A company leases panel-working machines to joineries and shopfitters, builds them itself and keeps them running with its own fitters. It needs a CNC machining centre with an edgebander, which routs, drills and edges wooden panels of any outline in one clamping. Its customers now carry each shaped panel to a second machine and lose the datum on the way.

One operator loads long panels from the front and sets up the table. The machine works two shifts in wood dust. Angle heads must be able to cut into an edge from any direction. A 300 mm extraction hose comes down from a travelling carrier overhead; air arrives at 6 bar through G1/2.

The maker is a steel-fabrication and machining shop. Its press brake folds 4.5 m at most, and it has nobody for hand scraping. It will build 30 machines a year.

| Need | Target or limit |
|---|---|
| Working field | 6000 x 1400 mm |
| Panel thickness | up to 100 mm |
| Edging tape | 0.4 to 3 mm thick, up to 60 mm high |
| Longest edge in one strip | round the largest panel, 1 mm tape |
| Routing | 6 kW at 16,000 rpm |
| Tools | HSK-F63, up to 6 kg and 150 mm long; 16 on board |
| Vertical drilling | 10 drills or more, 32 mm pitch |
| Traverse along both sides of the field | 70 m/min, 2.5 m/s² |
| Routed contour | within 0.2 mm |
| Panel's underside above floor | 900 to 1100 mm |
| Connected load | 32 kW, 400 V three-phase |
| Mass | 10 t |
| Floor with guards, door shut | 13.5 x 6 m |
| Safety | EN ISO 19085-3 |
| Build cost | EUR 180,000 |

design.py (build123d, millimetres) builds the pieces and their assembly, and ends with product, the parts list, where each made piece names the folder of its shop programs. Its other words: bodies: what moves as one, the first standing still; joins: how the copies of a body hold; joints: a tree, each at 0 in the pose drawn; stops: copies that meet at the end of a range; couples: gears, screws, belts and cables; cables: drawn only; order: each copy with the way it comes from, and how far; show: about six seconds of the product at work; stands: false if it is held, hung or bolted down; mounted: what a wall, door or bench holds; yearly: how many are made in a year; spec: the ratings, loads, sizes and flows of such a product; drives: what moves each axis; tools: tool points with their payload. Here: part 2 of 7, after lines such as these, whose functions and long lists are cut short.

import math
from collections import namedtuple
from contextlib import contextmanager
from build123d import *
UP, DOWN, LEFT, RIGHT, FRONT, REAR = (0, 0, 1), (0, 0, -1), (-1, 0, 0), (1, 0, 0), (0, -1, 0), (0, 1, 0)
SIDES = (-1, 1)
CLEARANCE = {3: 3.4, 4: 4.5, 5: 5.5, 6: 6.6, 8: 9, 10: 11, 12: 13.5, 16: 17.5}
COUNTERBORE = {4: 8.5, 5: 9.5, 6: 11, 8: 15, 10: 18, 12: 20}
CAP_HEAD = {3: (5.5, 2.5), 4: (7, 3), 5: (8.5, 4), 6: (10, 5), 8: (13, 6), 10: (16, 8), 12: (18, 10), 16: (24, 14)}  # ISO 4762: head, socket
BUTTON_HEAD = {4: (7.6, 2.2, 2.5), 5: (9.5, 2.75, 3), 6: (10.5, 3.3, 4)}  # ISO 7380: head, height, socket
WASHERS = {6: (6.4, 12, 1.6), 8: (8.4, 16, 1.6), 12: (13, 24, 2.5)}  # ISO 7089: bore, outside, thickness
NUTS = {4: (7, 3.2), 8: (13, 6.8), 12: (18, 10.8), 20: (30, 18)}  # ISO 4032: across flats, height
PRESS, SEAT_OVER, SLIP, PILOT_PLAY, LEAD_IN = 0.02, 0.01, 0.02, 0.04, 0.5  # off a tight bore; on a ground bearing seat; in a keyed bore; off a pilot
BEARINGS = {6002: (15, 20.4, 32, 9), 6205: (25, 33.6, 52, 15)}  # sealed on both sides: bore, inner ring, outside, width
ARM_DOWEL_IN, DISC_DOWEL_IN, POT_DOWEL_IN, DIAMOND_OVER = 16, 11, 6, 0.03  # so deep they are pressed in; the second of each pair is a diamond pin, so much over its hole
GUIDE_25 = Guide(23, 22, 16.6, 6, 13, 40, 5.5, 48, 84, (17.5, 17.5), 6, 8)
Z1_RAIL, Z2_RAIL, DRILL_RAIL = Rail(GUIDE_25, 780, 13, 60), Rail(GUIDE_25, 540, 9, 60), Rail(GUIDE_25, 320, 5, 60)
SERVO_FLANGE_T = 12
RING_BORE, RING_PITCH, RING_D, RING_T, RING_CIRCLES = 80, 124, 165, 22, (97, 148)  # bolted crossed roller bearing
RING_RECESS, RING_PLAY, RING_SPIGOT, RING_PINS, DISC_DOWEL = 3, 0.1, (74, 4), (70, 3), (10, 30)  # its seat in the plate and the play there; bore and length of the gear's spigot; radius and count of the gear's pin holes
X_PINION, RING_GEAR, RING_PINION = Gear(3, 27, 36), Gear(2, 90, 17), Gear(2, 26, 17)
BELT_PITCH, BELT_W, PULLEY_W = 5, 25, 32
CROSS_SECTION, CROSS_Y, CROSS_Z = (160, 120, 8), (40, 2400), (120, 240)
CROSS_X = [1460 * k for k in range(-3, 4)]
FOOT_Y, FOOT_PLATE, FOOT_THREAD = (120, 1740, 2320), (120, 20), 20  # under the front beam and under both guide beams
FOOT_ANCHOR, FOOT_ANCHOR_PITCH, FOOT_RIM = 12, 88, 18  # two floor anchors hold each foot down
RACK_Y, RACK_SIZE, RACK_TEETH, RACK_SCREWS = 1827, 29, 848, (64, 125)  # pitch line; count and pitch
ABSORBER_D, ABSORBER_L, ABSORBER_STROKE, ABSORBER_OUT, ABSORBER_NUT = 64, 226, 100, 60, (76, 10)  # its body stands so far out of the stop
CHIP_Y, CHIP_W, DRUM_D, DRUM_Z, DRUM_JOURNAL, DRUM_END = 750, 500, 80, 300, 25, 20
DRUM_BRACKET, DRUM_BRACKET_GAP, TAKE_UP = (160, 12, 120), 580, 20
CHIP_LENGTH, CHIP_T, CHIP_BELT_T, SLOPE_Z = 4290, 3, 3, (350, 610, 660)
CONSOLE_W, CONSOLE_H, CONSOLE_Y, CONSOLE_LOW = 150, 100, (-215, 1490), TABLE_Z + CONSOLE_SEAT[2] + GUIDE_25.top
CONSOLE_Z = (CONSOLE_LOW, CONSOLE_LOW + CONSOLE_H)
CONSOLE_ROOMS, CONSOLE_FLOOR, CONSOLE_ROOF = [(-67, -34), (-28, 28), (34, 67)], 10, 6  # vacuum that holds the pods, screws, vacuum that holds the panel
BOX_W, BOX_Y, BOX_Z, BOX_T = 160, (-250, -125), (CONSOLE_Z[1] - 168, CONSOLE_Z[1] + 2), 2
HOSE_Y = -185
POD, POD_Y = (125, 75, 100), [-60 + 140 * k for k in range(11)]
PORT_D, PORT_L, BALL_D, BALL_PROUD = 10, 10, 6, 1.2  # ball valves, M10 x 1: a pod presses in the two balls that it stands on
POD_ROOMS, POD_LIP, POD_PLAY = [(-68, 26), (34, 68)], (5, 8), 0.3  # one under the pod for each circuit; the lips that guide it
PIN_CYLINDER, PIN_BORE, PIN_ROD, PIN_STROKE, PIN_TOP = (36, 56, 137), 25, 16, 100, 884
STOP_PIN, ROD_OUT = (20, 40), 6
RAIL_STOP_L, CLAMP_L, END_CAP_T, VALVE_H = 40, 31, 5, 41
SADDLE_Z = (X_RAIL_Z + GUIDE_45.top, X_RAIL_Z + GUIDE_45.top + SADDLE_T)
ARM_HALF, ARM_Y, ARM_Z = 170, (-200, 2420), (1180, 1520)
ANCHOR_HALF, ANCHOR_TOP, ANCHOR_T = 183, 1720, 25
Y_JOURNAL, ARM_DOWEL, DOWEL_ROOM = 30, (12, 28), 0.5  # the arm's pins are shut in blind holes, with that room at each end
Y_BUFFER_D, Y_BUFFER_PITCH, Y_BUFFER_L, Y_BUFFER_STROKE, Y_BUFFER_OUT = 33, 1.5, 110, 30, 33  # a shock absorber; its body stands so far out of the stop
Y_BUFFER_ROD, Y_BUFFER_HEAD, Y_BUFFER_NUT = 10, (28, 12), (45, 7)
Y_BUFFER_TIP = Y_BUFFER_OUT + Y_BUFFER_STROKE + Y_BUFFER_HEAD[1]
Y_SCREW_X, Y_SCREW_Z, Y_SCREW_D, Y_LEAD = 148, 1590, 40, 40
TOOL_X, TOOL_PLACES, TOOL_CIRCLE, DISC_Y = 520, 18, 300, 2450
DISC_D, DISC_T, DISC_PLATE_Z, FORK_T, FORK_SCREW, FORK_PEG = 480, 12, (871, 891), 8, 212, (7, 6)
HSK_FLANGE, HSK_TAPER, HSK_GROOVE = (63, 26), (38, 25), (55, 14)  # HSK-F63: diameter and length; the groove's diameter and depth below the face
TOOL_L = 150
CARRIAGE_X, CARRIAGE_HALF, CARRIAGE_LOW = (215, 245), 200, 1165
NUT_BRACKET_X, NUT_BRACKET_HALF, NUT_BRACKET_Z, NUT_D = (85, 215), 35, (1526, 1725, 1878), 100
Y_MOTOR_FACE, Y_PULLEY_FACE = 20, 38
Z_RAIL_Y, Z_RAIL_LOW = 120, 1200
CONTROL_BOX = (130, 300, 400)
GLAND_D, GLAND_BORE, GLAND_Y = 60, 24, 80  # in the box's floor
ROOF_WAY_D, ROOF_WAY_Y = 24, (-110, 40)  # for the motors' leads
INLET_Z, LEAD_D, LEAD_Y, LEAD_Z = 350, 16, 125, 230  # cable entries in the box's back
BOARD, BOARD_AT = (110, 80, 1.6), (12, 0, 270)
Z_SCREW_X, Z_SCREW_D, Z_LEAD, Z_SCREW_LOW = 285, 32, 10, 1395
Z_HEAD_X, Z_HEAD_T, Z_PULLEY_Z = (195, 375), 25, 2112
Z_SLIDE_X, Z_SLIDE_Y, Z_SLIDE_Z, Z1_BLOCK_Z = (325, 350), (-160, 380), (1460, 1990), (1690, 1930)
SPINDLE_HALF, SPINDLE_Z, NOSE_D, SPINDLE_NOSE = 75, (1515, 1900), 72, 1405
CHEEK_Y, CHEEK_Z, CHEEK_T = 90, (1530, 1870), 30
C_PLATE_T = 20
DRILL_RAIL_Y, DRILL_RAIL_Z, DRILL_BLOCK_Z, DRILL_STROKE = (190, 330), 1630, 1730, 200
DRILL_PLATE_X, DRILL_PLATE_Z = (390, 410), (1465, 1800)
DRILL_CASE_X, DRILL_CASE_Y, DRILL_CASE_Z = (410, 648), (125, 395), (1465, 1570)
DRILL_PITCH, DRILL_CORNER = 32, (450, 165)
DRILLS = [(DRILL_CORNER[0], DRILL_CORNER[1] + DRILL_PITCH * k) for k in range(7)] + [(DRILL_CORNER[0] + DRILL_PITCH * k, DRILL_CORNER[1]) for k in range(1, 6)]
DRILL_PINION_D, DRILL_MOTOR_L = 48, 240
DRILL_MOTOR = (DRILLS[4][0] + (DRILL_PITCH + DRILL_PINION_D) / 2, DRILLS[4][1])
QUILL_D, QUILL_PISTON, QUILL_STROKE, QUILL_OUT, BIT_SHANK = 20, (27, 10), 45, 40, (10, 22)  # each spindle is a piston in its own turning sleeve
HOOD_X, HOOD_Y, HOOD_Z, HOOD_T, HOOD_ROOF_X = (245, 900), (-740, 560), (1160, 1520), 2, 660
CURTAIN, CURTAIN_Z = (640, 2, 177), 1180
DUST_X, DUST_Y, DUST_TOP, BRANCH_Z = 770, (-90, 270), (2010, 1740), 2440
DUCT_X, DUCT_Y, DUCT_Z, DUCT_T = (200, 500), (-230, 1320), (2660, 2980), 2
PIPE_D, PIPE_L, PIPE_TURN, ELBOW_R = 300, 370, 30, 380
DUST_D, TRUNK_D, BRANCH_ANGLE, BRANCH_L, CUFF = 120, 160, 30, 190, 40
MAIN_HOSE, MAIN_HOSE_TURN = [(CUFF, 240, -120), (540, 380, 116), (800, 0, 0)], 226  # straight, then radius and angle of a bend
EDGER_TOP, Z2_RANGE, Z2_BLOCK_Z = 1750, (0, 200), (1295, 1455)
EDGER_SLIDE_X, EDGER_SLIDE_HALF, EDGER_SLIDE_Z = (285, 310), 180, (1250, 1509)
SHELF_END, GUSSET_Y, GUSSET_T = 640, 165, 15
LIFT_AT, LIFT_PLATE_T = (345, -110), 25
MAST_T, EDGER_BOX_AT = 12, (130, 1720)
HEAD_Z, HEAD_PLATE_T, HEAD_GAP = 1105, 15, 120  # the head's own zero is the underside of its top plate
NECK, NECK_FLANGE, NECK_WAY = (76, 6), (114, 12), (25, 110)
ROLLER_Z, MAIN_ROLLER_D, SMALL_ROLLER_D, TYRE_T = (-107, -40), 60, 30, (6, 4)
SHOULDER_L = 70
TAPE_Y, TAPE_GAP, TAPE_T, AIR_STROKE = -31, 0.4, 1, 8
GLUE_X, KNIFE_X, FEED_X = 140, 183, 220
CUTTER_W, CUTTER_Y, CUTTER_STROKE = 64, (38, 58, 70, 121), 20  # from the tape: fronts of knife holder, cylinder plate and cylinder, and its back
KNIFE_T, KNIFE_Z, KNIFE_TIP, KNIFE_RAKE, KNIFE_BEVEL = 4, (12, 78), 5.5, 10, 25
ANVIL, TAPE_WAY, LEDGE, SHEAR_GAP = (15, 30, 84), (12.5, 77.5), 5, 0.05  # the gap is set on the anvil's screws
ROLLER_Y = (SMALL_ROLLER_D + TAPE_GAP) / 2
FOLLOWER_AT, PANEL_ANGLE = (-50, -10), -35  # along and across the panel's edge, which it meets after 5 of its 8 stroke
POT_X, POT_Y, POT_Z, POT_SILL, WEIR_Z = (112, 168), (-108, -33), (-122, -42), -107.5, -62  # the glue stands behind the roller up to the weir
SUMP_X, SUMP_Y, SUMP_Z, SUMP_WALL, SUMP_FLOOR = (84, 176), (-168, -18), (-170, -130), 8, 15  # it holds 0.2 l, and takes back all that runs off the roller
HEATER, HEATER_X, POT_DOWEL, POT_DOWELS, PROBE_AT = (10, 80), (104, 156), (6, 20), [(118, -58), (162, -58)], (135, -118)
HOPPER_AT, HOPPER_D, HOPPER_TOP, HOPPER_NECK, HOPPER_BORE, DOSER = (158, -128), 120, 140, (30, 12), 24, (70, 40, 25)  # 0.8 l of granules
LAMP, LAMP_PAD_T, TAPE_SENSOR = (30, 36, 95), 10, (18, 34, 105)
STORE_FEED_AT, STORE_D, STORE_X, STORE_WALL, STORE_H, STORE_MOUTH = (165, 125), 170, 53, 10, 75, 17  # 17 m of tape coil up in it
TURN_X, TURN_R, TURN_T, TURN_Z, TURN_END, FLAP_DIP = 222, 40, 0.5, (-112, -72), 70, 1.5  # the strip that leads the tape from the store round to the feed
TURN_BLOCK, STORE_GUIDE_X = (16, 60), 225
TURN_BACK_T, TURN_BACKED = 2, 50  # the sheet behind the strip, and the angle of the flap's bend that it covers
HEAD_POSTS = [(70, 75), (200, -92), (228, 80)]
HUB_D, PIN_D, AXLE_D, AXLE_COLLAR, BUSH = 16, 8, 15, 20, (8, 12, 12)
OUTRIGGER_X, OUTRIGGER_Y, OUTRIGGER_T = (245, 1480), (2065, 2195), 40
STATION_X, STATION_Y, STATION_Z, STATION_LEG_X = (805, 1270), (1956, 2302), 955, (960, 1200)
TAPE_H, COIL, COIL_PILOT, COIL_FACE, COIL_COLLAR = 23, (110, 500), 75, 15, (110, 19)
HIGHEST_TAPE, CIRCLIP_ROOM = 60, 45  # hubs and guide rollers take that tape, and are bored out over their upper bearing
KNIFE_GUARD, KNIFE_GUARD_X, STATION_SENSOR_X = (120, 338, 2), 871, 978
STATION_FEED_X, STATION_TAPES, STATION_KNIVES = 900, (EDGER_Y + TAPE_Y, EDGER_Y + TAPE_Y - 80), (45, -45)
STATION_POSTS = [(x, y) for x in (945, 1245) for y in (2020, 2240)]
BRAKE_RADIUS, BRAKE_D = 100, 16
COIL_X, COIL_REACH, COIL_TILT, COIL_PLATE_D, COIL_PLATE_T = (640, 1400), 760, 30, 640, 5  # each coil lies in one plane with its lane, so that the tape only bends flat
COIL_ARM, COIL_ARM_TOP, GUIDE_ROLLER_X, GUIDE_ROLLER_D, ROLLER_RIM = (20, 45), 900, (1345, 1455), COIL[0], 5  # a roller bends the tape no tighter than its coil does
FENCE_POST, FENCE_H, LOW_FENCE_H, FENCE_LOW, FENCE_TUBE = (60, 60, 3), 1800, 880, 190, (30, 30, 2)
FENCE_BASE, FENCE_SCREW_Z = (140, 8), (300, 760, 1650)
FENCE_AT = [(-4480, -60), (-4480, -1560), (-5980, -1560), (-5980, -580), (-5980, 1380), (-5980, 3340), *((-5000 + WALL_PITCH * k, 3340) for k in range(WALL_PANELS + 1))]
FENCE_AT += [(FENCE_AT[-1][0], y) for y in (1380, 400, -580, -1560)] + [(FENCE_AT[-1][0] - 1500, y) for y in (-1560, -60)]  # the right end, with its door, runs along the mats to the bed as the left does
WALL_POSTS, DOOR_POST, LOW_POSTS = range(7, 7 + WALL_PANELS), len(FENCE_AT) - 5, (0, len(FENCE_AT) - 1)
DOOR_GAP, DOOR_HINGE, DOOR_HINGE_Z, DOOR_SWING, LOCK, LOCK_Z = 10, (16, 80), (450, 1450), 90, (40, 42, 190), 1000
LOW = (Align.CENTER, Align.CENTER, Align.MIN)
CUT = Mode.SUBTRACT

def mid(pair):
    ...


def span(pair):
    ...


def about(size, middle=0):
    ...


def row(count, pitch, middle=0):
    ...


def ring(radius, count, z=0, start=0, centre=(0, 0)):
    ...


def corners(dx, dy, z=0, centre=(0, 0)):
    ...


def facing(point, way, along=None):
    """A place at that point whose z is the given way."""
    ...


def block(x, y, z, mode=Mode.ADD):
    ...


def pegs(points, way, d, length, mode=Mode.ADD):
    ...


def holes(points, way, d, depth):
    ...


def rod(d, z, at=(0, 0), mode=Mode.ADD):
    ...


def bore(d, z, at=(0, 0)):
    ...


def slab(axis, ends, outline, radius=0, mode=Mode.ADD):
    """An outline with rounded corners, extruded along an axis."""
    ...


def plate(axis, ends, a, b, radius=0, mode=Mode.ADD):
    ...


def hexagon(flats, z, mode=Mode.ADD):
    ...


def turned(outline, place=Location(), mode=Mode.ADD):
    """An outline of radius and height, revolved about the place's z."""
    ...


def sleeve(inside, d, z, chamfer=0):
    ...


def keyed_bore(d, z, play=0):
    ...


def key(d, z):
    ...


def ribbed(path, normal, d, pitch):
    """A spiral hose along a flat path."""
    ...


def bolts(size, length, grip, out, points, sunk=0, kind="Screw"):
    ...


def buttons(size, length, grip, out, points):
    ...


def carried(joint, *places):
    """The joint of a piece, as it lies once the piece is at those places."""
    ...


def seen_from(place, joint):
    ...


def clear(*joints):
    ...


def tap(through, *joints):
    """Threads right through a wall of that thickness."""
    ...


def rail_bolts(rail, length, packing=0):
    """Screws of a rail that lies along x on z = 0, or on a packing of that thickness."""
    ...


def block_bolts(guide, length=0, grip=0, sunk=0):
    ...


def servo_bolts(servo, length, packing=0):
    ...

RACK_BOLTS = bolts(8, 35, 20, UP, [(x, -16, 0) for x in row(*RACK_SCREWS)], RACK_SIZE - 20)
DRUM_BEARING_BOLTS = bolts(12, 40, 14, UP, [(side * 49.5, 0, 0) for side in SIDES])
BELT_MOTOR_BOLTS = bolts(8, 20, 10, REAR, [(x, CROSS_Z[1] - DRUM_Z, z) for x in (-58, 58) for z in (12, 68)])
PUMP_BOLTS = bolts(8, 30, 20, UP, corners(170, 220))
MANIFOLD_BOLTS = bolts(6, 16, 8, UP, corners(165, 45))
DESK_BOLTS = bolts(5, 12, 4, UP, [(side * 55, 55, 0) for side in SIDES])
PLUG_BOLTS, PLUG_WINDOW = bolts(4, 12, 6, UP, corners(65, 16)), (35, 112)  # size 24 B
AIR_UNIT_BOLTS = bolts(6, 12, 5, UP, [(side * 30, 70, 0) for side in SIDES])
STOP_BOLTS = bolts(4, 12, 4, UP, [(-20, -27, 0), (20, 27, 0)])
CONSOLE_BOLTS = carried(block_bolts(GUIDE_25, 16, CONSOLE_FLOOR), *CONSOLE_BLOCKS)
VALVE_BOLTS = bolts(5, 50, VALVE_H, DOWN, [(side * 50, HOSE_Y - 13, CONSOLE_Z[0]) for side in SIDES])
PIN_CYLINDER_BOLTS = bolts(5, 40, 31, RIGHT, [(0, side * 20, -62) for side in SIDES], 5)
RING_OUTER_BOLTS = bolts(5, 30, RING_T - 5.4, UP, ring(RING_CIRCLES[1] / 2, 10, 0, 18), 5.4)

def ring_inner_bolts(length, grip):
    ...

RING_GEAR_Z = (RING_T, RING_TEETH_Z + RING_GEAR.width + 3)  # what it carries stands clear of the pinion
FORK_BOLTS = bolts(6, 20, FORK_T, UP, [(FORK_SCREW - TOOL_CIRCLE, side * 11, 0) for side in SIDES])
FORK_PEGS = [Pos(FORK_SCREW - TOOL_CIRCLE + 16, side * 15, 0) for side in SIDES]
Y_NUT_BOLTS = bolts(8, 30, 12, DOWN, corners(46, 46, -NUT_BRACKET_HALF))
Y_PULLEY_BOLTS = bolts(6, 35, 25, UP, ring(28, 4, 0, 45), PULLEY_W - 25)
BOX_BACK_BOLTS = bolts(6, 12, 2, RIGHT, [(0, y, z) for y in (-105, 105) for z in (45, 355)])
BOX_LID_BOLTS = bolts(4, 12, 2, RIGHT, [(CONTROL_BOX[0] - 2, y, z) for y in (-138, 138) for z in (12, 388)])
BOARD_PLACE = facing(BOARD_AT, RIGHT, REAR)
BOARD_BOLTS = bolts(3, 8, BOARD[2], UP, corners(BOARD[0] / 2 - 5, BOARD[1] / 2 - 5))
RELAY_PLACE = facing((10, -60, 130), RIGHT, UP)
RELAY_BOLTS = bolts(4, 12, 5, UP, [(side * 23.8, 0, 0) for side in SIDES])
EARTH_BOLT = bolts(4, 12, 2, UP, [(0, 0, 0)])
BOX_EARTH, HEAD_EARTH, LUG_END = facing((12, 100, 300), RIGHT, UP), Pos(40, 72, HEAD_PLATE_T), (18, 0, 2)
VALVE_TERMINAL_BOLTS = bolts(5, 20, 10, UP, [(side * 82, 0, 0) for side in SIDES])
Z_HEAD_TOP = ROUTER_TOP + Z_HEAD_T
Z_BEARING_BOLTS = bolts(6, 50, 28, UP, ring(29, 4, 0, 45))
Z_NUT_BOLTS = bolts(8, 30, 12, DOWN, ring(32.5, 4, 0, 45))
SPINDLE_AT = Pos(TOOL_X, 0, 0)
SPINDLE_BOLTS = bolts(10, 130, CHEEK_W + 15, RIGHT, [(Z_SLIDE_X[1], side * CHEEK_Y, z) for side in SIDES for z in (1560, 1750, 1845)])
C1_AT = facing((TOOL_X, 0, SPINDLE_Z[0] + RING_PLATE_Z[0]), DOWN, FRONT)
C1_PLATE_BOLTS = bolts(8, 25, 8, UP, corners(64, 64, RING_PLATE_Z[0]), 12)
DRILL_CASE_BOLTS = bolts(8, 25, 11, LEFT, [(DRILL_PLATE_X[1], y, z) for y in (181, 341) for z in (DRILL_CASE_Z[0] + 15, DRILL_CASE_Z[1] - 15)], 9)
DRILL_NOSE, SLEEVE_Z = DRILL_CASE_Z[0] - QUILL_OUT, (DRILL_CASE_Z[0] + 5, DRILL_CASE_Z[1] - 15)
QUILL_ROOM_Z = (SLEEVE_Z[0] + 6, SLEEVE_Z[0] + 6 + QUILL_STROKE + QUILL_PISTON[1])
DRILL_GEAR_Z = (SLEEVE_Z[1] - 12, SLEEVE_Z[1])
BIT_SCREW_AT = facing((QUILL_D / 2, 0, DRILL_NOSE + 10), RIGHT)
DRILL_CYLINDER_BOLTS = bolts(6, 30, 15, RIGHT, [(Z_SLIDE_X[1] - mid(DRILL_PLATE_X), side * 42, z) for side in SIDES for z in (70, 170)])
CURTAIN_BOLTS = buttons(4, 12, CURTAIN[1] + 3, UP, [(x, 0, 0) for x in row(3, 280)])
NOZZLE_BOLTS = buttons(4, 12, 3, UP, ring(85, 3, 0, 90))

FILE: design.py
Z2_RAIL_BOLTS = rail_bolts(Z2_RAIL, 30)
Z2_BLOCKS = [facing((CARRIAGE_X[1], side * Z_RAIL_Y, z), RIGHT, UP) for side in SIDES for z in Z2_BLOCK_Z]
EDGER_SLIDE_BOLTS = carried(block_bolts(GUIDE_25, 25, 18, 7), *Z2_BLOCKS)
SHELF_TOP = EDGER_SLIDE_Z[1] + C_PLATE_T
SHELF_BOLTS = bolts(8, 30, 11, UP, [(mid(EDGER_SLIDE_X), y, EDGER_SLIDE_Z[1]) for y in (-60, 0, 60)], 9)
GUSSET_TOP_BOLTS = bolts(6, 30, 13, UP, [(x, 0, EDGER_SLIDE_Z[1]) for x in (400, 560)], 7)
GUSSET_BACK_BOLTS = bolts(6, 35, 18, LEFT, [(EDGER_SLIDE_X[1], 0, z) for z in (1335, 1490)], 7)
GUSSETS = [Pos(0, side * GUSSET_Y, 0) for side in SIDES]
LIFT_PLATE_BOLTS = bolts(10, 40, LIFT_PLATE_T, UP, [(mid(CARRIAGE_X), y, EDGER_TOP) for y in row(3, 42, LIFT_AT[1])])
LIFT_CYLINDER_AT = facing((*LIFT_AT, EDGER_TOP + LIFT_PLATE_T), DOWN, RIGHT)
LIFT_CYLINDER_BOLTS = bolts(10, 30, 14, UP, corners(36, 36), 11)
MAST_BOLTS = bolts(8, 30, MAST_T, RIGHT, [(SHELF_END, y, SHELF_TOP - C_PLATE_T / 2) for y in (-40, 30, 100)])
EDGER_BOX_PLACE = Pos(SHELF_END + MAST_T, *EDGER_BOX_AT)
EDGER_VALVES_AT = facing((SHELF_END, 60, 2010), LEFT, UP)
C2_AT = facing((TOOL_X, 0, EDGER_SLIDE_Z[1] + RING_RECESS), DOWN, REAR)
NECK_TOP = C2_AT.position.Z - RING_GEAR_Z[1] - HEAD_Z
NECK_TOP_BOLTS = ring_inner_bolts(50, span(RING_GEAR_Z) + NECK_FLANGE[1])
NECK_BOLTS = bolts(5, 25, NECK_FLANGE[1], UP, ring(RING_CIRCLES[0] / 2, 5, HEAD_PLATE_T, 36))
HEAD_POST_BOLTS = bolts(8, 150, HEAD_GAP + HEAD_PLATE_T, DOWN, [(*p, 0) for p in HEAD_POSTS])
AIR_SLIDE_BOLTS = bolts(4, 20, 10, UP, [(0, 18, 0), (0, 52, 0)], HEAD_PLATE_T - 10)
FEED_MOTOR_AT = facing((0, -ROLLER_Y, HEAD_PLATE_T), DOWN, RIGHT)
FEED_MOTOR_BOLTS = bolts(4, 16, 10, UP, ring(17.5, 4, 0, 45), HEAD_PLATE_T - 10)
PINCH_AT = Pos(0, SMALL_ROLLER_D - ROLLER_Y + AIR_STROKE, 0)  # closed, the rollers touch
HEAD_FEED = Pos(FEED_X, TAPE_Y, 0)
FOLLOWER_PLACE = Rot(0, 0, PANEL_ANGLE) * Pos(*FOLLOWER_AT, 0)
FEED_JOURNAL_AT = Pos(0, -ROLLER_Y, -HEAD_GAP - BUSH[2])
AIR_TABLE_Z, AIR_HALF = (-38, -22), 14
SMALL_ROLLER_Z = about(SHOULDER_L - 0.3, AIR_TABLE_Z[0] - SHOULDER_L / 2)
# A guillotine has its zero on the plate that carries it, under the anvil's cutting corner.
HEAD_CUTTER = Pos(KNIFE_X, TAPE_Y - TAPE_GAP / 2, -HEAD_GAP)
CUTTER_AXIS = (-KNIFE_T / 2, CUTTER_W / 2)
HOLDER_X, HOLDER_Z = (-KNIFE_T - 20, -KNIFE_T), (4, 60)
CUTTER_BOLTS = bolts(6, 25, HEAD_PLATE_T, DOWN, corners(22, 14, 0, (CUTTER_AXIS[0], mid(CUTTER_Y[2:]))))
HOLDER_BOLTS = bolts(6, 20, 12, FRONT, [(mid(HOLDER_X), CUTTER_Y[1], z) for z in (14, 50)], 8)
KNIFE_AT = facing((0, 0, 0), LEFT, UP)
KNIFE_BOLTS = bolts(5, 12, KNIFE_T, RIGHT, [(-KNIFE_T, mid(CUTTER_Y[:2]), z) for z in (26, 38)])
KNIFE_EDGE = [(KNIFE_Z[0], KNIFE_TIP), (KNIFE_Z[1], KNIFE_TIP + span(KNIFE_Z) * math.tan(math.radians(KNIFE_RAKE)))]
GLUE_AT = (GLUE_X, TAPE_Y - ROLLER_Y)
ANVIL_BOLTS = bolts(6, 25, HEAD_PLATE_T, DOWN, [(ANVIL[0] / 2, y, 0) for y in (-7, -23)])
ANVIL_AT = Pos(SHEAR_GAP, 0, 0)
POT_BOLTS = bolts(5, 70, HEAD_PLATE_T - POT_Z[1], UP, [(x, y, POT_Z[1]) for x, y in ((119, -75), (161, -75), (119, -100))])
SUMP_BOLTS = bolts(5, 55, POT_Z[0] - SUMP_Z[0] - 6, DOWN, [(x, -71, POT_Z[0]) for x in (118, 162)], 6)
LID_BOLTS = bolts(4, 16, POT_Z[0] - SUMP_Z[1], UP, [(x, SUMP_Y[0] + SUMP_WALL / 2, SUMP_Z[1]) for x in (92, 168)] + [(SUMP_X[0] + SUMP_WALL / 2, -40, SUMP_Z[1])])
POOL_Z = (SUMP_Z[0] + SUMP_FLOOR, SUMP_Z[1])
HEATERS = [facing((x, SUMP_Y[0], SUMP_Z[0] + SUMP_FLOOR / 2), REAR) for x in HEATER_X]
HEATER_SCREWS = [facing((x, SUMP_Y[0] + HEATER[1] / 2, SUMP_Z[0] + SUMP_FLOOR / 2), (side, 0, 0)) for side, x in zip(SIDES, (HEATER_X[0] - HEATER[0] / 2, HEATER_X[1] + HEATER[0] / 2))]
DRAIN_AT = facing((SUMP_X[1], GLUE_AT[1], POOL_Z[0] + 6), RIGHT)
DOSER_AT, DOSER_BOLTS = Pos(*HOPPER_AT, HEAD_PLATE_T), bolts(5, 35, DOSER[2], UP, [(side * 27, 0, 0) for side in SIDES])
TAPE_GUIDE_BOLTS = buttons(5, 12, 2, UP, [(x, 26, 0) for x in (-25, 25)])
HEAD_GUIDE_AT = Pos(115, TAPE_Y - TAPE_GAP / 2 + TAPE_T, -HEAD_GAP)
SENSOR_AT, LAMP_AT, HEAD_VALVES_AT = Pos(64, TAPE_Y - 13, 0) * Rot(0, 0, 90), Pos(72, 18, -LAMP_PAD_T), Pos(118, 40, HEAD_PLATE_T)
SENSOR_BOLTS, LAMP_BOLTS = [bolts(4, length, grip, UP, [(0, y, 0) for y in (-10, 10)]) for length, grip in ((25, HEAD_PLATE_T), (35, HEAD_PLATE_T + LAMP_PAD_T))]
STORE_FEED = Pos(*STORE_FEED_AT, 0)
STORE_AT = Pos(STORE_X, STORE_FEED_AT[1] - TAPE_T + STORE_D / 2, -HEAD_GAP)
STORE_BOLTS = bolts(5, 25, HEAD_PLATE_T, DOWN, ring(25, 3))
STORE_GUIDE_AT = Pos(STORE_GUIDE_X, STORE_FEED_AT[1] + TAPE_T / 2, -HEAD_GAP)
TURN_BLOCK_AT = Pos(TURN_X + TURN_R, mid((TAPE_Y, STORE_FEED_AT[1])), -HEAD_GAP)
TURN_BLOCK_BOLTS = bolts(5, 25, HEAD_PLATE_T, DOWN, [(-TURN_BLOCK[0] / 2, side * 22, 0) for side in SIDES])
TURN_BOLTS = buttons(4, 12, TURN_T + TURN_BACK_T, RIGHT, [(0, side * 10, TAPE_WAY[0] / 2) for side in SIDES])
VALVE_BLOCK_BOLTS = bolts(5, 20, 8, UP, [(side * 22, 38, 0) for side in SIDES])

# ---- Tape station
OUTRIGGER_TOP = SADDLE_Z[1] + OUTRIGGER_T
OUTRIGGER_BOLTS = bolts(16, 70, OUTRIGGER_T, UP, corners(55, 32, SADDLE_Z[1], (330, mid(OUTRIGGER_Y))))
STATION_LEG_H = STATION_Z - HEAD_PLATE_T - OUTRIGGER_TOP
STATION_BOLTS = bolts(10, 170, STATION_Z - OUTRIGGER_TOP, UP, [(x, y, OUTRIGGER_TOP) for x in STATION_LEG_X for y in row(2, 80, mid(OUTRIGGER_Y) - 2)])
STATION_POST_BOLTS = bolts(8, 150, HEAD_GAP + HEAD_PLATE_T, UP, [(*p, STATION_Z) for p in STATION_POSTS])
STATION_SETS = [Pos(STATION_FEED_X, y, STATION_Z) * turn for y, turn in zip(STATION_TAPES, (Rot(0, 180, 0), Rot(180, 0, 0)))]
STATION_CUTTERS = [place * Pos(x, -TAPE_GAP / 2, -HEAD_GAP) for place, x in zip(STATION_SETS, STATION_KNIVES)]
STATION_TOP = STATION_Z + HEAD_GAP + HEAD_PLATE_T
STATION_GUIDES = [Pos(1080, y + 2, STATION_Z) for y in STATION_TAPES]
STATION_VALVES_AT = Pos(1090, 2090, STATION_TOP)
COVER, COVER_AT = (150, 120, 80), Pos(882, 2120, STATION_TOP)
COVER_BOLTS = buttons(5, 12, 2, UP, [(0, side * 72, 0) for side in SIDES])
STATION_SENSORS = [Pos(STATION_SENSOR_X, y - 13, STATION_Z + HEAD_GAP) * Rot(0, 0, 90) for y in STATION_TAPES]
KNIFE_GUARDS = [Pos(KNIFE_GUARD_X, mid(STATION_TAPES), STATION_Z) * Rot(0, 0, turn) for turn in (0, 180)]
KNIFE_GUARD_BOLTS = buttons(5, 12, KNIFE_GUARD[2], UP, [(side * 38, KNIFE_GUARD[1] / 2 - 14, 0) for side in SIDES])
LANE_Z = HEAD_Z - HEAD_GAP + TAPE_WAY[0] + TAPE_H / 2
COIL_PLANE = Pos(0, 0, LANE_Z) * Rot(-COIL_TILT, 0, 0)  # through the middle of a lane's tape, with y down the slope
AXLE_DROP = COIL_FACE + TAPE_H / 2 - ROLLER_Z[1]
COIL_SEAT, BRAKE_SEAT, ROLLER_SEAT = [COIL_PLANE * Pos(0, y, -AXLE_DROP) for y in (COIL_REACH, COIL_REACH - BRAKE_RADIUS, (GUIDE_ROLLER_D + TAPE_T) / 2)]
COIL_BOLTS = buttons(5, 16, COIL_PLATE_T, DOWN, ring(47, 3, COIL_FACE))
COIL_TOP = COIL_FACE + TAPE_H + 1
COIL_HUB_H = COIL_FACE + HIGHEST_TAPE + 1 + COIL_PLATE_T + COIL_COLLAR[1]
ROLLER_WAY = about(HIGHEST_TAPE + 1, COIL_FACE + HIGHEST_TAPE / 2)

# ---- Fence
FENCE_BOLTS = bolts(6, 16, FENCE_TUBE[2], RIGHT, [(FENCE_POST[0] / 2, 0, z) for z in FENCE_SCREW_Z], FENCE_TUBE[0] - FENCE_TUBE[2])
DOOR_PLACE = facing((*FENCE_AT[DOOR_POST], 0), UP, FRONT)  # x points away from the door, y out of the cell
LOCK_BOLTS = bolts(5, 45, LOCK[0], LEFT, [(-FENCE_POST[0] / 2, -16, LOCK_Z + z) for z in (20, 120)])


# ================================================================ Standard parts and bought units
def make_screw(size, length):
    head, socket = CAP_HEAD[size]
    with BuildPart() as p:
        turned([(0, -length), (size / 2, -length), (size / 2, 0), (head / 2, 0), (head / 2, size), (0, size)])
        hexagon(socket, (0.45 * size, size), CUT)
    return p.part


def make_button_screw(size, length):
    head, height, socket = BUTTON_HEAD[size]
    with BuildPart() as p:
        turned([(0, -length), (size / 2, -length), (size / 2, 0), (head / 2, 0), (head / 2, 0.15 * height), (0.4 * head, 0.6 * height), (0.22 * head, height), (0, height)])
        hexagon(socket, (0.4 * height, height), CUT)
    return p.part


def make_set_screw(size=5, length=5):
    with BuildPart() as p:
        rod(size, (-length, 0))
        hexagon(size / 2, (-0.4 * length, 0), CUT)
    return p.part


def make_nut(size):
    flats, height = NUTS[size]
    with BuildPart() as p:
        hexagon(flats, (0, height))
        bore(size, (0, height))
    return p.part


def make_lock_nut(size, d, height):
    with BuildPart() as p:
        sleeve(size, d, (0, height), 0.5)
        with PolarLocations(d / 2, 4):
            Box(4, 5, height, align=LOW, mode=CUT)
    return p.part


def make_dowel(d, length):
    r, c = d / 2, d / 10
    with BuildPart() as p:
        turned([(0, 0), (r - c, 0), (r, c), (r, length - c), (r - c, length), (0, length)])
    return p.part


def make_diamond_pin(d, length, shank):
    """Its head bears on two lands, across x, which points to the round dowel."""
    r, head, c, land = (d + DIAMOND_OVER) / 2, (d - SLIP) / 2, d / 10, d / 8
    with BuildPart() as p:
        turned([(0, 0), (r - c, 0), (r, c), (r, shank), (head, shank), (head, length - c), (head - c, length), (0, length)])
        for side in SIDES:
            slab("Z", (shank, length), [(side * x, y) for x, y in ((land, -r), (d, -r), (d, r), (land, r), (d / 3, 0))], mode=CUT)
    return p.part


def make_ring(inside, d, height):
    with BuildPart() as p:
        sleeve(inside, d, (0, height))
    return p.part


def make_washer(size):
    inside, d, t = WASHERS[size]
    with BuildPart() as p:
        sleeve(inside, d, (0, t))
    return p.part


def make_circlip():
    with BuildPart() as p:
        sleeve(AXLE_D - 0.7, 19.5, (0, 1))  # DIN 471
        block((0, AXLE_D), about(2.5), (0, 1), CUT)
    return p.part


def make_inner_ring(number):
    inside, shoulder, _, width = BEARINGS[number]
    return make_ring(inside, shoulder, width)


def make_outer_ring(number):
    _, shoulder, d, width = BEARINGS[number]
    return make_ring(shoulder + 0.6, d, width)


def make_buffer(d, length, size, stud):
    with BuildPart() as p:
        turned([(0, -stud), (size / 2, -stud), (size / 2, 0), (d / 2, 0), (d / 2, length - 2), (d / 2 - 2, length), (0, length)])
    return p.part


def make_sensor():
    with BuildPart() as p:
        turned([(0, 0), (9, 0), (9, 68), (6, 68), (6, 80), (0, 80)])
    return p.part


def rail_outline(guide, play=0):
    w, n, h = guide.width / 2 + play, guide.waist / 2 + play, guide.height
    flank = [(w, 0), (w, 0.45 * h), (n, 0.58 * h), (n, 0.68 * h), (w, 0.8 * h), (w, h + play)]
    return flank + [(-y, z) for y, z in flank[::-1]]


def make_rail(rail):
    with BuildPart() as p:
        slab("X", about(rail.length), rail_outline(rail.guide))
        clear(rail_bolts(rail, 0))
    return p.part


def make_block(guide, clamp=0):
    with BuildPart() as p:
        block(about(guide.block_l), about(guide.block_w), (guide.gap, guide.top))
        if clamp:
            block((guide.block_l / 2, guide.block_l / 2 + clamp), about(guide.block_w + 20), (guide.gap, guide.top - 4))
        slab("X", about(3 * guide.block_l), rail_outline(guide, 0.15), mode=CUT)
        holes(corners(*guide.holes, guide.top), DOWN, guide.thread, guide.deep)
    return p.part


def make_servo(servo):
    back = 25 - servo.length
    with BuildPart() as p:
        plate("Z", (-SERVO_FLANGE_T, 0), about(servo.flange), about(servo.flange), 6)
        slab("Z", (back, -SERVO_FLANGE_T), [q[:2] for q in ring((servo.flange / 2 - 1) / math.cos(math.pi / 8), 8, 0, 22.5)])
        pegs([(side * servo.flange / 4, 0, back) for side in SIDES], DOWN, 26, 25)  # power and encoder sockets
        for d, reach in (servo.pilot, servo.neck):
            rod(d - PILOT_PLAY, (0, reach))
        bore(servo.shaft[0] + 0.1, (-60, servo.neck[1]))
        clear(servo_bolts(servo, 0))
    return p.part


def make_servo_shaft(servo):
    d, reach = servo.shaft
    with BuildPart() as p:
        rod(d, (-59.9, reach))
        key(d, (servo.neck[1] + 4, reach))
    return p.part


def make_roller_ring(outer):
    r, half = RING_PITCH / 2 + 0.25 * outer, RING_T / 2
    race = [(r, 0), (r, half - 6.2), (r + 6.2, half), (r, half + 6.2), (r, RING_T)]
    edge = RING_D / 2 if outer else RING_BORE / 2
    with BuildPart() as p:
        turned([*race, (edge, RING_T), (edge, 0)])
        if outer:
            clear(RING_OUTER_BOLTS)
        else:
            tap(RING_T, ring_inner_bolts(0, 0))
    return p.part


def pulley_radius(teeth):
    return teeth * BELT_PITCH / math.tau - 0.57


def make_pulley(teeth, shaft=None):
    r = pulley_radius(teeth)
    with BuildPart() as p:
        with BuildSketch() as wheel:
            Circle(r)
            with PolarLocations(r - 0.6, teeth):
                Circle(1.6, mode=CUT)
        extrude(wheel.sketch, PULLEY_W)
        for z in (0, PULLEY_W - 1.5):
            rod(2 * r + 7, (z, z + 1.5))
        if shaft:
            keyed_bore(shaft, (0, PULLEY_W))
        else:
            bore(Y_SCREW_D + 2, (0, PULLEY_W))
            clear(Y_PULLEY_BOLTS)
    return p.part


def loop(first, second, centres, thickness, z):
    """A closed band round two wheels, the second on x."""
    lean = math.acos((first - second) / centres)
    way = Vector(math.cos(lean), math.sin(lean))
    with BuildSketch(Plane.XY.offset(z[0])) as band:
        for grow, mode in ((thickness, Mode.ADD), (0.02, CUT)):
            a, b = way * (first + grow), way * (second + grow) + (centres, 0)
            with BuildLine() as edge:
                Line(a, b)
                ThreePointArc(b, (centres + second + grow, 0), (b.X, -b.Y))
                Line((b.X, -b.Y), (a.X, -a.Y))
                ThreePointArc((a.X, -a.Y), (-first - grow, 0), a)
            make_face(edge.edges(), mode=mode)
    extrude(band.sketch, span(z), dir=UP)


def make_belt(belt):
    with BuildPart() as p:
        loop(pulley_radius(belt[0]), pulley_radius(belt[1]), belt[3], 1.8, about(BELT_W, PULLEY_W / 2))  # teeth
    return p.part


# ---- Of the bed
def make_levelling_foot():
    with BuildPart() as p:
        turned([(0, 0), (60, 0), (60, FOOT_RIM), (22, 36), (FOOT_THREAD / 2, 36), (FOOT_THREAD / 2, 150), (0, 150)])
        anchors = [(x, 0, FOOT_RIM) for x in row(2, FOOT_ANCHOR_PITCH)]
        holes(anchors, DOWN, CLEARANCE[FOOT_ANCHOR], FOOT_RIM)
        holes(anchors, UP, WASHERS[FOOT_ANCHOR][1] + 2, FOOT_RIM)
    return p.part


def make_rack():
    m = X_PINION.module
    pitch, lean = m * math.pi, math.tan(math.radians(20))
    tooth = [(-pitch / 4 - 1.25 * m * lean, -1.25 * m), (-pitch / 4 + m * lean, m), (pitch / 4 - m * lean, m), (pitch / 4 + 1.25 * m * lean, -1.25 * m)]
    outline = [(x + dx, y) for x in row(RACK_TEETH, pitch) for dx, y in tooth]
    outline += [(outline[-1][0], m - RACK_SIZE), (outline[0][0], m - RACK_SIZE)]
    with BuildPart() as p:
        extrude(Face(Wire.make_polygon(outline)), RACK_SIZE, dir=UP)
        clear(RACK_BOLTS)
    return p.part


def make_drum(driven):
    end = DRUM_BRACKET_GAP / 2 + 50
    with BuildPart() as p:
        rod(DRUM_D, about(CHIP_W + 20))
        rod(DRUM_JOURNAL, (-end, end))
        if driven:
            rod(DRUM_END, (end, end + 110))
            key(DRUM_END, (end + 40, end + 110))
    return p.part


def make_flange_bearing():
    with BuildPart() as p:
        with BuildSketch() as flange:
            Polygon((-65, -9), (0, -34), (65, -9), (65, 9), (0, 34), (-65, 9), align=None)
        extrude(flange.sketch, DRUM_BEARING_BOLTS.grip)
        rod(68, (0, 27))
        bore(34.2, (0, 27))
        clear(DRUM_BEARING_BOLTS)
    return p.part


def make_chip_belt():
    with BuildPart() as p:
        loop(DRUM_D / 2, DRUM_D / 2, CROSS_X[-1] - CROSS_X[0], CHIP_BELT_T, about(CHIP_W))
    return p.part


def make_belt_motor():
    low = CROSS_Z[1] - DRUM_Z
    with BuildPart() as p:
        block(about(140), (low, low + BELT_MOTOR_BOLTS.grip), (0, 80))
        plate("Z", (0, 80), about(90), (low, 50), 8)
        pegs([(0, 50, 40)], REAR, 100, 200)
        bore(40.2, (0, 80))
        clear(BELT_MOTOR_BOLTS)
    return p.part


def make_hollow_shaft():
    with BuildPart() as p:
        rod(40, (0, 80))
        keyed_bore(DRUM_END, (0, 80), -PRESS)
    return p.part


def make_pump():
    with BuildPart() as p:
        plate("Z", (0, PUMP_BOLTS.grip), about(380), about(480), 20)
        plate("Y", (-230, 10), (PUMP_BOLTS.grip, 290), about(290), 45)
        pegs([(0, 10, 150)], REAR, 210, 225)
        block(about(110), (70, 180), (240, 300))
        rod(150, (290, 400), (0, -120))
        pegs([(0, -120, 350)], RIGHT, 70, 130)
        clear(PUMP_BOLTS)
    return p.part


def make_manifold():
    with BuildPart() as p:
        plate("Z", (0, MANIFOLD_BOLTS.grip), about(360), about(120), 8)
        plate("Z", (0, 210), about(300), about(110), 8)
        pegs([(-150, 0, z) for z in (65, 155)], LEFT, 70, 12)
        clear(MANIFOLD_BOLTS)
    return p.part


def make_key_panel():
    with BuildPart() as p:
        block(about(150), (-60, 70), (0, DESK_BOLTS.grip))
        slab("X", about(150), [(-60, 0), (40, 0), (40, 130), (25, 130), (-60, 20)])
        clear(DESK_BOLTS)
    return p.part


def make_keypad():
    with BuildPart() as p:
        block(about(136), about(30), (0, 2))
        for x in row(5, 27):
            plate("Z", (2, 7), about(20, x), about(22), 3)
    return p.part


def make_cabinet_plug():
    with BuildPart() as p:
        plate("Z", (0, PLUG_BOLTS.grip), about(140), about(43), 5)
        plate("Z", (0, 60), about(116), about(43), 6)
        plate("Z", (40, 60), about(108), about(35), 3, CUT)
        clear(PLUG_BOLTS)
    return p.part


def make_air_unit():
    with BuildPart() as p:
        block(about(150), (20, 80), (0, AIR_UNIT_BOLTS.grip))
        plate("Z", (0, 62), about(186), about(62, 20), 6)
        pegs([(-62, 0, 31)], FRONT, 52, 130)  # filter bowl
        pegs([(-62, 51, 42)], REAR, 36, 55)  # regulator
        pegs([(0, 20, 62)], UP, 40, 20)  # gauge
        block((36, 88), (-70, 0), (12, 56))  # solenoids and silencer of the exhaust valve
        clear(AIR_UNIT_BOLTS)
    return p.part


def make_y_buffer():
    r, stem, head, back = Y_BUFFER_D / 2, Y_BUFFER_ROD / 2, Y_BUFFER_HEAD[0] / 2, Y_BUFFER_OUT - Y_BUFFER_L
    neck = Y_BUFFER_OUT + Y_BUFFER_STROKE
    with BuildPart() as p:
        turned([(0, back), (r, back), (r, Y_BUFFER_OUT), (stem, Y_BUFFER_OUT), (stem, neck), (head, neck), (head, Y_BUFFER_TIP), (0, Y_BUFFER_TIP)])
    return p.part


def make_absorber():
    r, back = ABSORBER_D / 2, ABSORBER_OUT - ABSORBER_L
    tip = ABSORBER_OUT + ABSORBER_STROKE
    with BuildPart() as p:
        turned([(0, back), (r, back), (r, ABSORBER_OUT), (10, ABSORBER_OUT), (10, tip - 12), (24, tip - 12), (24, tip), (0, tip)])
    return p.part


def make_stop_button():
    with BuildPart() as p:
        plate("Z", (0, 53), about(68), about(68), 6)
        turned([(0, 53), (14, 53), (14, 74), (20, 78), (20, 88), (12, 92), (0, 92)])
        clear(STOP_BOLTS._replace(sunk=53 - STOP_BOLTS.grip))
    return p.part

def make_elbow_fitting(size, d):
    with BuildPart() as p:
        rod(size, (-14, 0))
        hexagon(d, (0, 8))
        rod(d - 4, (8, 10 + d))
        pegs([(0, 0, 10 + d / 2)], FRONT, d - 2, 1.2 * d)
    return p.part


def make_hole_plug(hole, d, t, depth):
    with BuildPart() as p:
        turned([(0, -depth), (hole / 2, -depth), (hole / 2, 0), (d / 2, 0), (d / 2, t / 2), (d / 2 - t, t), (0, t)])
    return p.part


# ---- Of the table
def make_rail_stop():
    g = GUIDE_25
    with BuildPart() as p:
        block(about(RAIL_STOP_L), about(g.block_w), (g.gap, g.top - 4))
        block(about(RAIL_STOP_L), about(g.width), (0, g.height), CUT)
    return p.part


def make_console_valve():
    low = CONSOLE_Z[0] - VALVE_H
    with BuildPart() as p:
        plate("Z", (low, CONSOLE_Z[0]), about(130), about(50, HOSE_Y), 4)
        rod(34, (BOX_Z[0] + 6, low), (0, HOSE_Y))
        clear(VALVE_BOLTS)
    return p.part


def make_pin_cylinder():
    t, w, length = PIN_CYLINDER
    with BuildPart() as p:
        plate("Z", (-length, 0), (0, t), about(w), 3)
        bore(PIN_BORE, (-15 - PIN_STROKE - 10, -15), (t / 2, 0))
        bore(PIN_ROD + 0.1, (-15, 0), (t / 2, 0))
        clear(PIN_CYLINDER_BOLTS)
    return p.part


def make_pin_rod():
    low, piston, r = -ROD_OUT - 15 - PIN_STROKE, PIN_BORE / 2 - 0.05, PIN_ROD / 2
    with BuildPart() as p:
        turned([(0, low - 10), (piston, low - 10), (piston, low), (r, low), (r, 0), (3, 0), (3, -12), (0, -12)])
    return p.part


def make_pod():
    (x, y, h), (lip, drop), inside = POD, POD_LIP, CONSOLE_W + 2 * POD_PLAY
    with BuildPart() as p:
        plate("Z", (-drop, 16), about(CONSOLE_W + 2 * lip), about(y + 45), 4)
        block(about(inside), about(y + 45), (-drop, 0), CUT)
        plate("Z", (16, h - 14), about(x - 12), about(y - 6), 12)
        plate("Z", (h - 14, h), about(x), about(y), 14)
        plate("Z", (h - 2, h), about(x - 16), about(y - 16), 8, CUT)
        for room in POD_ROOMS:
            plate("Z", (0, 1.5), room, about(y + 29), 4, CUT)
        for room in CONSOLE_ROOMS[::2]:
            block(about(2, mid(room)), about(y + 17), (0, 1.5))  # presses the ball
        bore(10, (0, h), (POD_ROOMS[1][0] + 7, 0))
    return p.part


def make_ball_valve(pressed=False):
    r = BALL_D / 2
    middle = -r + (0 if pressed else BALL_PROUD)
    with BuildPart() as p:
        turned([(r - 0.45, 0), (PORT_D / 2, 0), (PORT_D / 2, -PORT_L), (r + 0.8, -PORT_L), (r + 0.8, -0.4), (r - 0.45, -0.4)])
        with Locations((0, 0, middle)):
            Sphere(r)
        rod(2, (-PORT_L, middle))  # its spring
        block(about(PORT_D - 1), about(1.5), (-PORT_L, 1 - PORT_L))
    return p.part


def make_roof_plug():
    with BuildPart() as p:
        rod(COUNTERBORE[CONSOLE_BOLTS.size] + 4 * PRESS, (-3, 0))
    return p.part


# ---- Of the arm and the carriages
def make_y_screw():
    end = span(ARM_Y) / 2
    with BuildPart() as p:
        rod(Y_SCREW_D, (-end, end))
        rod(Y_JOURNAL, about(2 * (end + ANCHOR_T + 14)))
    return p.part


def make_nut_housing():
    with BuildPart() as p:
        rod(NUT_D - PILOT_PLAY, about(2 * NUT_BRACKET_HALF))
        plate("Z", (-NUT_BRACKET_HALF - Y_NUT_BOLTS.grip, -NUT_BRACKET_HALF), about(115), about(115), 8)
        bore(70.2, about(4 * NUT_BRACKET_HALF))
        bore(84.2, about(20.2))
        clear(Y_NUT_BOLTS)
    return p.part


def make_driven_nut():
    with BuildPart() as p:
        sleeve(Y_SCREW_D + 0.1, 70, (-NUT_BRACKET_HALF - 10, Y_PULLEY_FACE))
        sleeve(70, 84, about(20))
        tap(14, carried(Y_PULLEY_BOLTS, Pos(0, 0, Y_PULLEY_FACE)))
    return p.part


def make_z_screw():
    top = Z_PULLEY_Z + PULLEY_W
    with BuildPart() as p:
        rod(25, (Z_SCREW_LOW - 20, Z_PULLEY_Z))
        rod(Z_SCREW_D, (Z_SCREW_LOW, Z_HEAD_TOP))
        rod(20, (Z_PULLEY_Z, top))
        key(20, (Z_PULLEY_Z + 3, top))
    return p.part


def make_z_nut():
    with BuildPart() as p:
        rod(80, (-Z_NUT_BOLTS.grip, 0))
        block(about(90), about(62), (-Z_NUT_BOLTS.grip, 0), Mode.INTERSECT)
        rod(50 - PILOT_PLAY, (0, 78))
        bore(Z_SCREW_D + 0.1, (-20, 80))
        clear(Z_NUT_BOLTS)
    return p.part


def make_thrust_bearing(outer):
    race = [(18, 0), (18, 9), (22, 14), (18, 19), (18, Z_BEARING_BOLTS.grip)]
    edge, gap = (37.5, 0.2) if outer else (12.5, 0)
    with BuildPart() as p:
        turned([*((r + gap, z) for r, z in race), (edge, Z_BEARING_BOLTS.grip), (edge, 0)])
        if outer:
            clear(Z_BEARING_BOLTS)
    return p.part


def make_tool():
    (d, flange), (taper, shank), (groove, below) = HSK_FLANGE, HSK_TAPER, HSK_GROOVE
    with BuildPart() as p:
        turned([(0, -TOOL_L), (10, -TOOL_L), (10, -80), (22, -80), (25, -76), (25, -50), (20, -50), (20, -flange), (d / 2, -flange), (d / 2, -below - FORK_T - 0.2), (groove / 2, -below - FORK_T - 0.2),
                (groove / 2, -below), (d / 2, -below), (d / 2, 0), (taper / 2, 0), (taper / 2 - shank / 20, shank), (14, shank), (14, 0), (0, 0)])  # HSK-F63
    return p.part


def make_fork():
    tail = FORK_SCREW - TOOL_CIRCLE - 12
    with BuildPart() as p:
        slab("Z", (0, FORK_T), [(tail, -20), (-45, -33), (5.5, -33), (5.5, 33), (-45, 33), (tail, 20)])
        bore(HSK_GROOVE[0], (0, FORK_T))
        block((-62, 0), about(12), (0, FORK_T), CUT)
        pegs([place.position for place in FORK_PEGS], DOWN, FORK_PEG[0] - SLIP, FORK_PEG[1])
        clear(FORK_BOLTS)
    return p.part


def make_spindle():
    with BuildPart() as p:
        plate("Z", SPINDLE_Z, about(2 * SPINDLE_HALF), about(2 * SPINDLE_HALF), 4)
        block((-SPINDLE_HALF, 15 - SPINDLE_HALF), about(2 * CHEEK_Y + CHEEK_T), CHEEK_Z)
        rod(135, (SPINDLE_Z[1], SPINDLE_Z[1] + 75))  # fan and release piston
        rod(NOSE_D, (SPINDLE_NOSE + 4, SPINDLE_Z[0]))
        bore(HSK_FLANGE[0] + 0.2, (SPINDLE_NOSE, SPINDLE_Z[1] - 40))
        clear(seen_from(SPINDLE_AT, SPINDLE_BOLTS))
        tap(20, seen_from(SPINDLE_AT, carried(C1_PLATE_BOLTS, C1_AT)))
    return p.part


def make_spindle_shaft():
    (taper, shank), r, top = HSK_TAPER, HSK_FLANGE[0] / 2, SPINDLE_Z[1] - 40.1 - SPINDLE_NOSE
    with BuildPart() as p:
        turned([(r, 0), (r, top), (0, top), (0, shank + 1), (taper / 2 - shank / 20, shank + 1), (taper / 2 - shank / 20, shank), (taper / 2, 0)])  # HSK-F63
    return p.part


def make_boring_head():
    top, room = DRILL_CASE_Z[1], (DRILL_GEAR_Z[0] - 0.1, DRILL_GEAR_Z[1] + 0.1)
    with BuildPart() as p:
        plate("Z", DRILL_CASE_Z, DRILL_CASE_X, DRILL_CASE_Y, 5)
        rod(110, (top, top + DRILL_MOTOR_L), DRILL_MOTOR)
        block(about(35, DRILL_MOTOR[0] + 67), about(70, DRILL_MOTOR[1]), (top + 140, top + 220))  # terminal box
        block((DRILL_CASE_X[1] - 70, DRILL_CASE_X[1] - 5), about(200, mid(DRILL_CASE_Y)), (top, top + 55))  # valve island
        for d, z in ((QUILL_D + 0.2, (DRILL_CASE_Z[0], SLEEVE_Z[0])), (DRILL_PITCH - 1.9, (SLEEVE_Z[0] - 0.1, SLEEVE_Z[1])), (DRILL_PITCH + 1, room)):
            holes([(*q, z[0]) for q in DRILLS], UP, d, span(z))
        bore(DRILL_PINION_D + 1, room, DRILL_MOTOR)
        bore(16.1, (room[0], top + 60.1), DRILL_MOTOR)
        tap(16, DRILL_CASE_BOLTS)
    return p.part


def make_boring_rotor():
    with BuildPart() as p:
        rod(DRILL_PINION_D - 0.2, DRILL_GEAR_Z)
        rod(16, (DRILL_GEAR_Z[0], DRILL_CASE_Z[1] + 60))
    return p.part


def make_boring_sleeve():
    with BuildPart() as p:
        rod(DRILL_PITCH - 2, SLEEVE_Z)
        rod(DRILL_PITCH - 0.4, DRILL_GEAR_Z)
        bore(QUILL_PISTON[0] + 0.1, QUILL_ROOM_Z)
        bore(QUILL_D + 0.1, (SLEEVE_Z[0], QUILL_ROOM_Z[0]))
    return p.part


def make_boring_spindle():
    with BuildPart() as p:
        rod(QUILL_D, (DRILL_NOSE, QUILL_ROOM_Z[1]))
        rod(QUILL_PISTON[0], (QUILL_ROOM_Z[1] - QUILL_PISTON[1], QUILL_ROOM_Z[1]))
        bore(BIT_SHANK[0], (DRILL_NOSE, DRILL_NOSE + BIT_SHANK[1]))
        holes([BIT_SCREW_AT.position], LEFT, 5, QUILL_D / 2)
    return p.part


def make_drill_bit():
    with BuildPart() as p:
        turned([(0, -70), (1, -68), (4, -68), (4, -27), (5, -25), (5, 0), (0, 0)])
    return p.part


def make_drill_cylinder():
    back = Z_SLIDE_X[1] - mid(DRILL_PLATE_X)
    with BuildPart() as p:
        plate("Z", (10, DRILL_STROKE + 70), about(64), about(64), 6)
        block((back, back + DRILL_CYLINDER_BOLTS.grip), about(104), (55, 185))
        block((back, 0), about(56), (55, 185))
        bore(50, (35, DRILL_STROKE + 55))
        bore(20.1, (10, 35))
        clear(DRILL_CYLINDER_BOLTS)
    return p.part


def make_piston_rod(piston, d, length, size, stud):
    """The origin is the rod's shoulder."""
    with BuildPart() as p:
        turned([(0, -stud), (size / 2, -stud), (size / 2, 0), (d / 2, 0), (d / 2, length), (piston / 2 - 0.05, length), (piston / 2 - 0.05, length + 20), (0, length + 20)])
    return p.part


def make_lift_cylinder():
    with BuildPart() as p:
        plate("Z", (-328, 0), about(94), about(94), 8)  # ISO 15552
        rod(45 - PILOT_PLAY, (0, 34))
        bore(80, (-54 - span(Z2_RANGE) - 20, -54))
        bore(25.1, (-54, 34))
        tap(18, LIFT_CYLINDER_BOLTS)
    return p.part


def cable_entries(box, sides, depth):
    """Through the back of a control box, or through the plate that carries it."""
    holes([box.position + (0, 0, INLET_Z)], LEFT, GLAND_D, depth)
    holes([box.position + (0, side * LEAD_Y, LEAD_Z) for side in sides], LEFT, LEAD_D, depth)


def make_control_box():
    depth, w, h = CONTROL_BOX
    with BuildPart() as p:
        plate("X", (0, depth - 2), about(w), (0, h), 6)
        plate("X", (2, depth), about(w - 4), (2, h - 2), 4, CUT)
        for seat in BOX_LID_BOLTS.seats:
            block((depth - 22, depth - 2), about(20, seat.position.Y), about(20, seat.position.Z))
        board, relay = carried(BOARD_BOLTS, BOARD_PLACE), carried(RELAY_BOLTS, RELAY_PLACE)
        pegs([seat.position for seat in board.seats], LEFT, 7, BOARD_AT[0] - 1)
        block((1, RELAY_PLACE.position.X), about(46, RELAY_PLACE.position.Y), about(62, RELAY_PLACE.position.Z))
        pegs([BOX_EARTH.position], LEFT, 14, 11)
        tap(11, carried(EARTH_BOLT, BOX_EARTH))
        tap(9, board, relay)
        holes([(depth / 2, y, h) for y in ROOF_WAY_Y], DOWN, ROOF_WAY_D, 2)
        tap(14, BOX_LID_BOLTS)
        clear(BOX_BACK_BOLTS)
        holes([(depth / 2, y, 0) for y in row(2, 2 * GLAND_Y)], UP, GLAND_D, 2)
        cable_entries(Pos(2, 0, 0), SIDES, 2)
    return p.part


def make_box_lid(windows=()):
    depth, w, h = CONTROL_BOX
    with BuildPart() as p:
        plate("X", (depth - 2, depth), about(w), (0, h), 6)
        for z in windows:
            block((depth - 2, depth), about(68), about(68, z), CUT)
        clear(BOX_LID_BOLTS)
    return p.part


def make_earth_lug():
    with BuildPart() as p:
        rod(9, (0, EARTH_BOLT.grip))
        block((0, 8), about(4), (0, 1))
        block((8, LUG_END[0]), about(4), (0, 4))
        clear(EARTH_BOLT)
    return p.part


def make_temperature_controller():
    with BuildPart() as p:
        block((0, 8), about(72), about(72))
        block((-75, 0), about(68), about(68))
    return p.part


def make_relay():
    with BuildPart() as p:
        block(about(58), about(45), (0, RELAY_BOLTS.grip))
        block(about(36), about(45), (0, 26))
        clear(RELAY_BOLTS)
    return p.part


def make_valve_terminal():
    with BuildPart() as p:
        block(about(180), about(70), (0, VALVE_TERMINAL_BOLTS.grip))
        for x in row(8, 18):
            block(about(16, x), about(66), (0, 55))
        clear(VALVE_TERMINAL_BOLTS)
    return p.part


def make_curtain():
    length, t, height = CURTAIN
    with BuildPart() as p:
        block(about(length), (12 - height, 12), (0, t))
        for x in row(7, length / 8):
            block(about(3, x), (-height, -18), (0, t), CUT)
        clear(CURTAIN_BOLTS)
    return p.part


def make_nozzle(top):
    r, h = DUST_D / 2, top - HOOD_Z[1]
    with BuildPart() as p:
        turned([(73, 0), (95, 0), (95, NOZZLE_BOLTS.grip), (75, NOZZLE_BOLTS.grip), (75, h - 150), (r, h), (r, h + CUFF), (r - 2, h + CUFF), (r - 2, h), (73, h - 150)])
        clear(NOZZLE_BOLTS)
    return p.part


def branch_way(side):
    return Vector(0, side * math.sin(math.radians(BRANCH_ANGLE)), -math.cos(math.radians(BRANCH_ANGLE)))


def make_y_piece():
    with BuildPart() as p:
        for wall, mode in ((0, Mode.ADD), (4, CUT)):
            rod(TRUNK_D - wall, (wall / 2 - 40, 120 + CUFF), mode=mode)
            for side in SIDES:
                pegs([(0, 0, 0)], branch_way(side), DUST_D - wall, BRANCH_L + CUFF, mode)
    return p.part


def make_dust_hose(k):
    start, way = Vector(0, DUST_Y[k] - mid(DUST_Y), DUST_TOP[k] - BRANCH_Z), branch_way(SIDES[k])
    with BuildLine() as path:
        lower, upper = Line(start, start + (0, 0, 1.6 * CUFF)), Line(way * (BRANCH_L + 1.6 * CUFF), way * BRANCH_L)
        Spline(lower @ 1, upper @ 0, tangents=(UP, -way))
    with BuildPart() as p:
        ribbed(path.wire(), RIGHT, DUST_D, 24)
    return p.part


def make_trunk_hose():
    rise, reach = mid(DUCT_Z) - BRANCH_Z, DUCT_X[1] - DUST_X
    with BuildLine() as path:
        FilletPolyline((0, 0, 120), (0, 0, rise), (reach, 0, rise), radius=200)
    with BuildPart() as p:
        ribbed(path.wire(), REAR, TRUNK_D, 26)
    return p.part


def make_pipe_elbow():
    angles = [0, *row(4, 22.5, 45), 90]
    planes = [(Pos(0, 0, ELBOW_R) * Rot(0, -a, 0) * Pos(0, 0, -ELBOW_R)) * facing((0, 0, 0), RIGHT, REAR) for a in angles]
    with BuildPart() as p:
        for d, mode in ((PIPE_D, Mode.ADD), (PIPE_D - 4, CUT)):
            add(Solid.make_loft([Wire.make_circle(d / 2, Plane(q)) for q in (*planes, planes[-1] * Pos(0, 0, CUFF))], ruled=True), mode=mode)
        for place in planes[1:-1]:
            turned([(PIPE_D / 2 - 1, -3), (PIPE_D / 2 + 3, -2), (PIPE_D / 2 + 3, 2), (PIPE_D / 2 - 1, 3)], place)  # its standing seams
    return p.part


def make_band_clamp():
    r = PIPE_D / 2 + 9.5
    with BuildPart() as p:
        sleeve(2 * r, 2 * r + 2, about(25, CUFF / 2))
        block((r, r + 16), about(50), about(25, CUFF / 2))
    return p.part


def make_main_hose():
    with BuildLine() as path:
        at, way = Vector(0, 0), Vector(0, 1)
        for straight, radius, angle in MAIN_HOSE:
            at = Line(at, at + way * straight) @ 1
            if radius:
                bend = JernArc(at, way, radius, angle)
                at, way = bend @ 1, bend % 1
    with BuildPart() as p:
        ribbed(Plane.XZ * path.wire(), REAR, PIPE_D, 40)
    return p.part


# ---- Of the edging head and the tape station
def make_air_slide():
    with BuildPart() as p:
        block(about(2 * AIR_HALF), (5, 65), (AIR_TABLE_Z[1] + 0.1, 0))
        block(about(10.2), (28 - AIR_STROKE, 40), (AIR_TABLE_Z[1], -12), CUT)
        tap(12, AIR_SLIDE_BOLTS)
    return p.part


def make_air_table():
    with BuildPart() as p:
        block(about(2 * AIR_HALF), (-9, 45), AIR_TABLE_Z)
        block(about(10), (28, 40), (AIR_TABLE_Z[1], -12.1))
        bore(6, AIR_TABLE_Z)
    return p.part
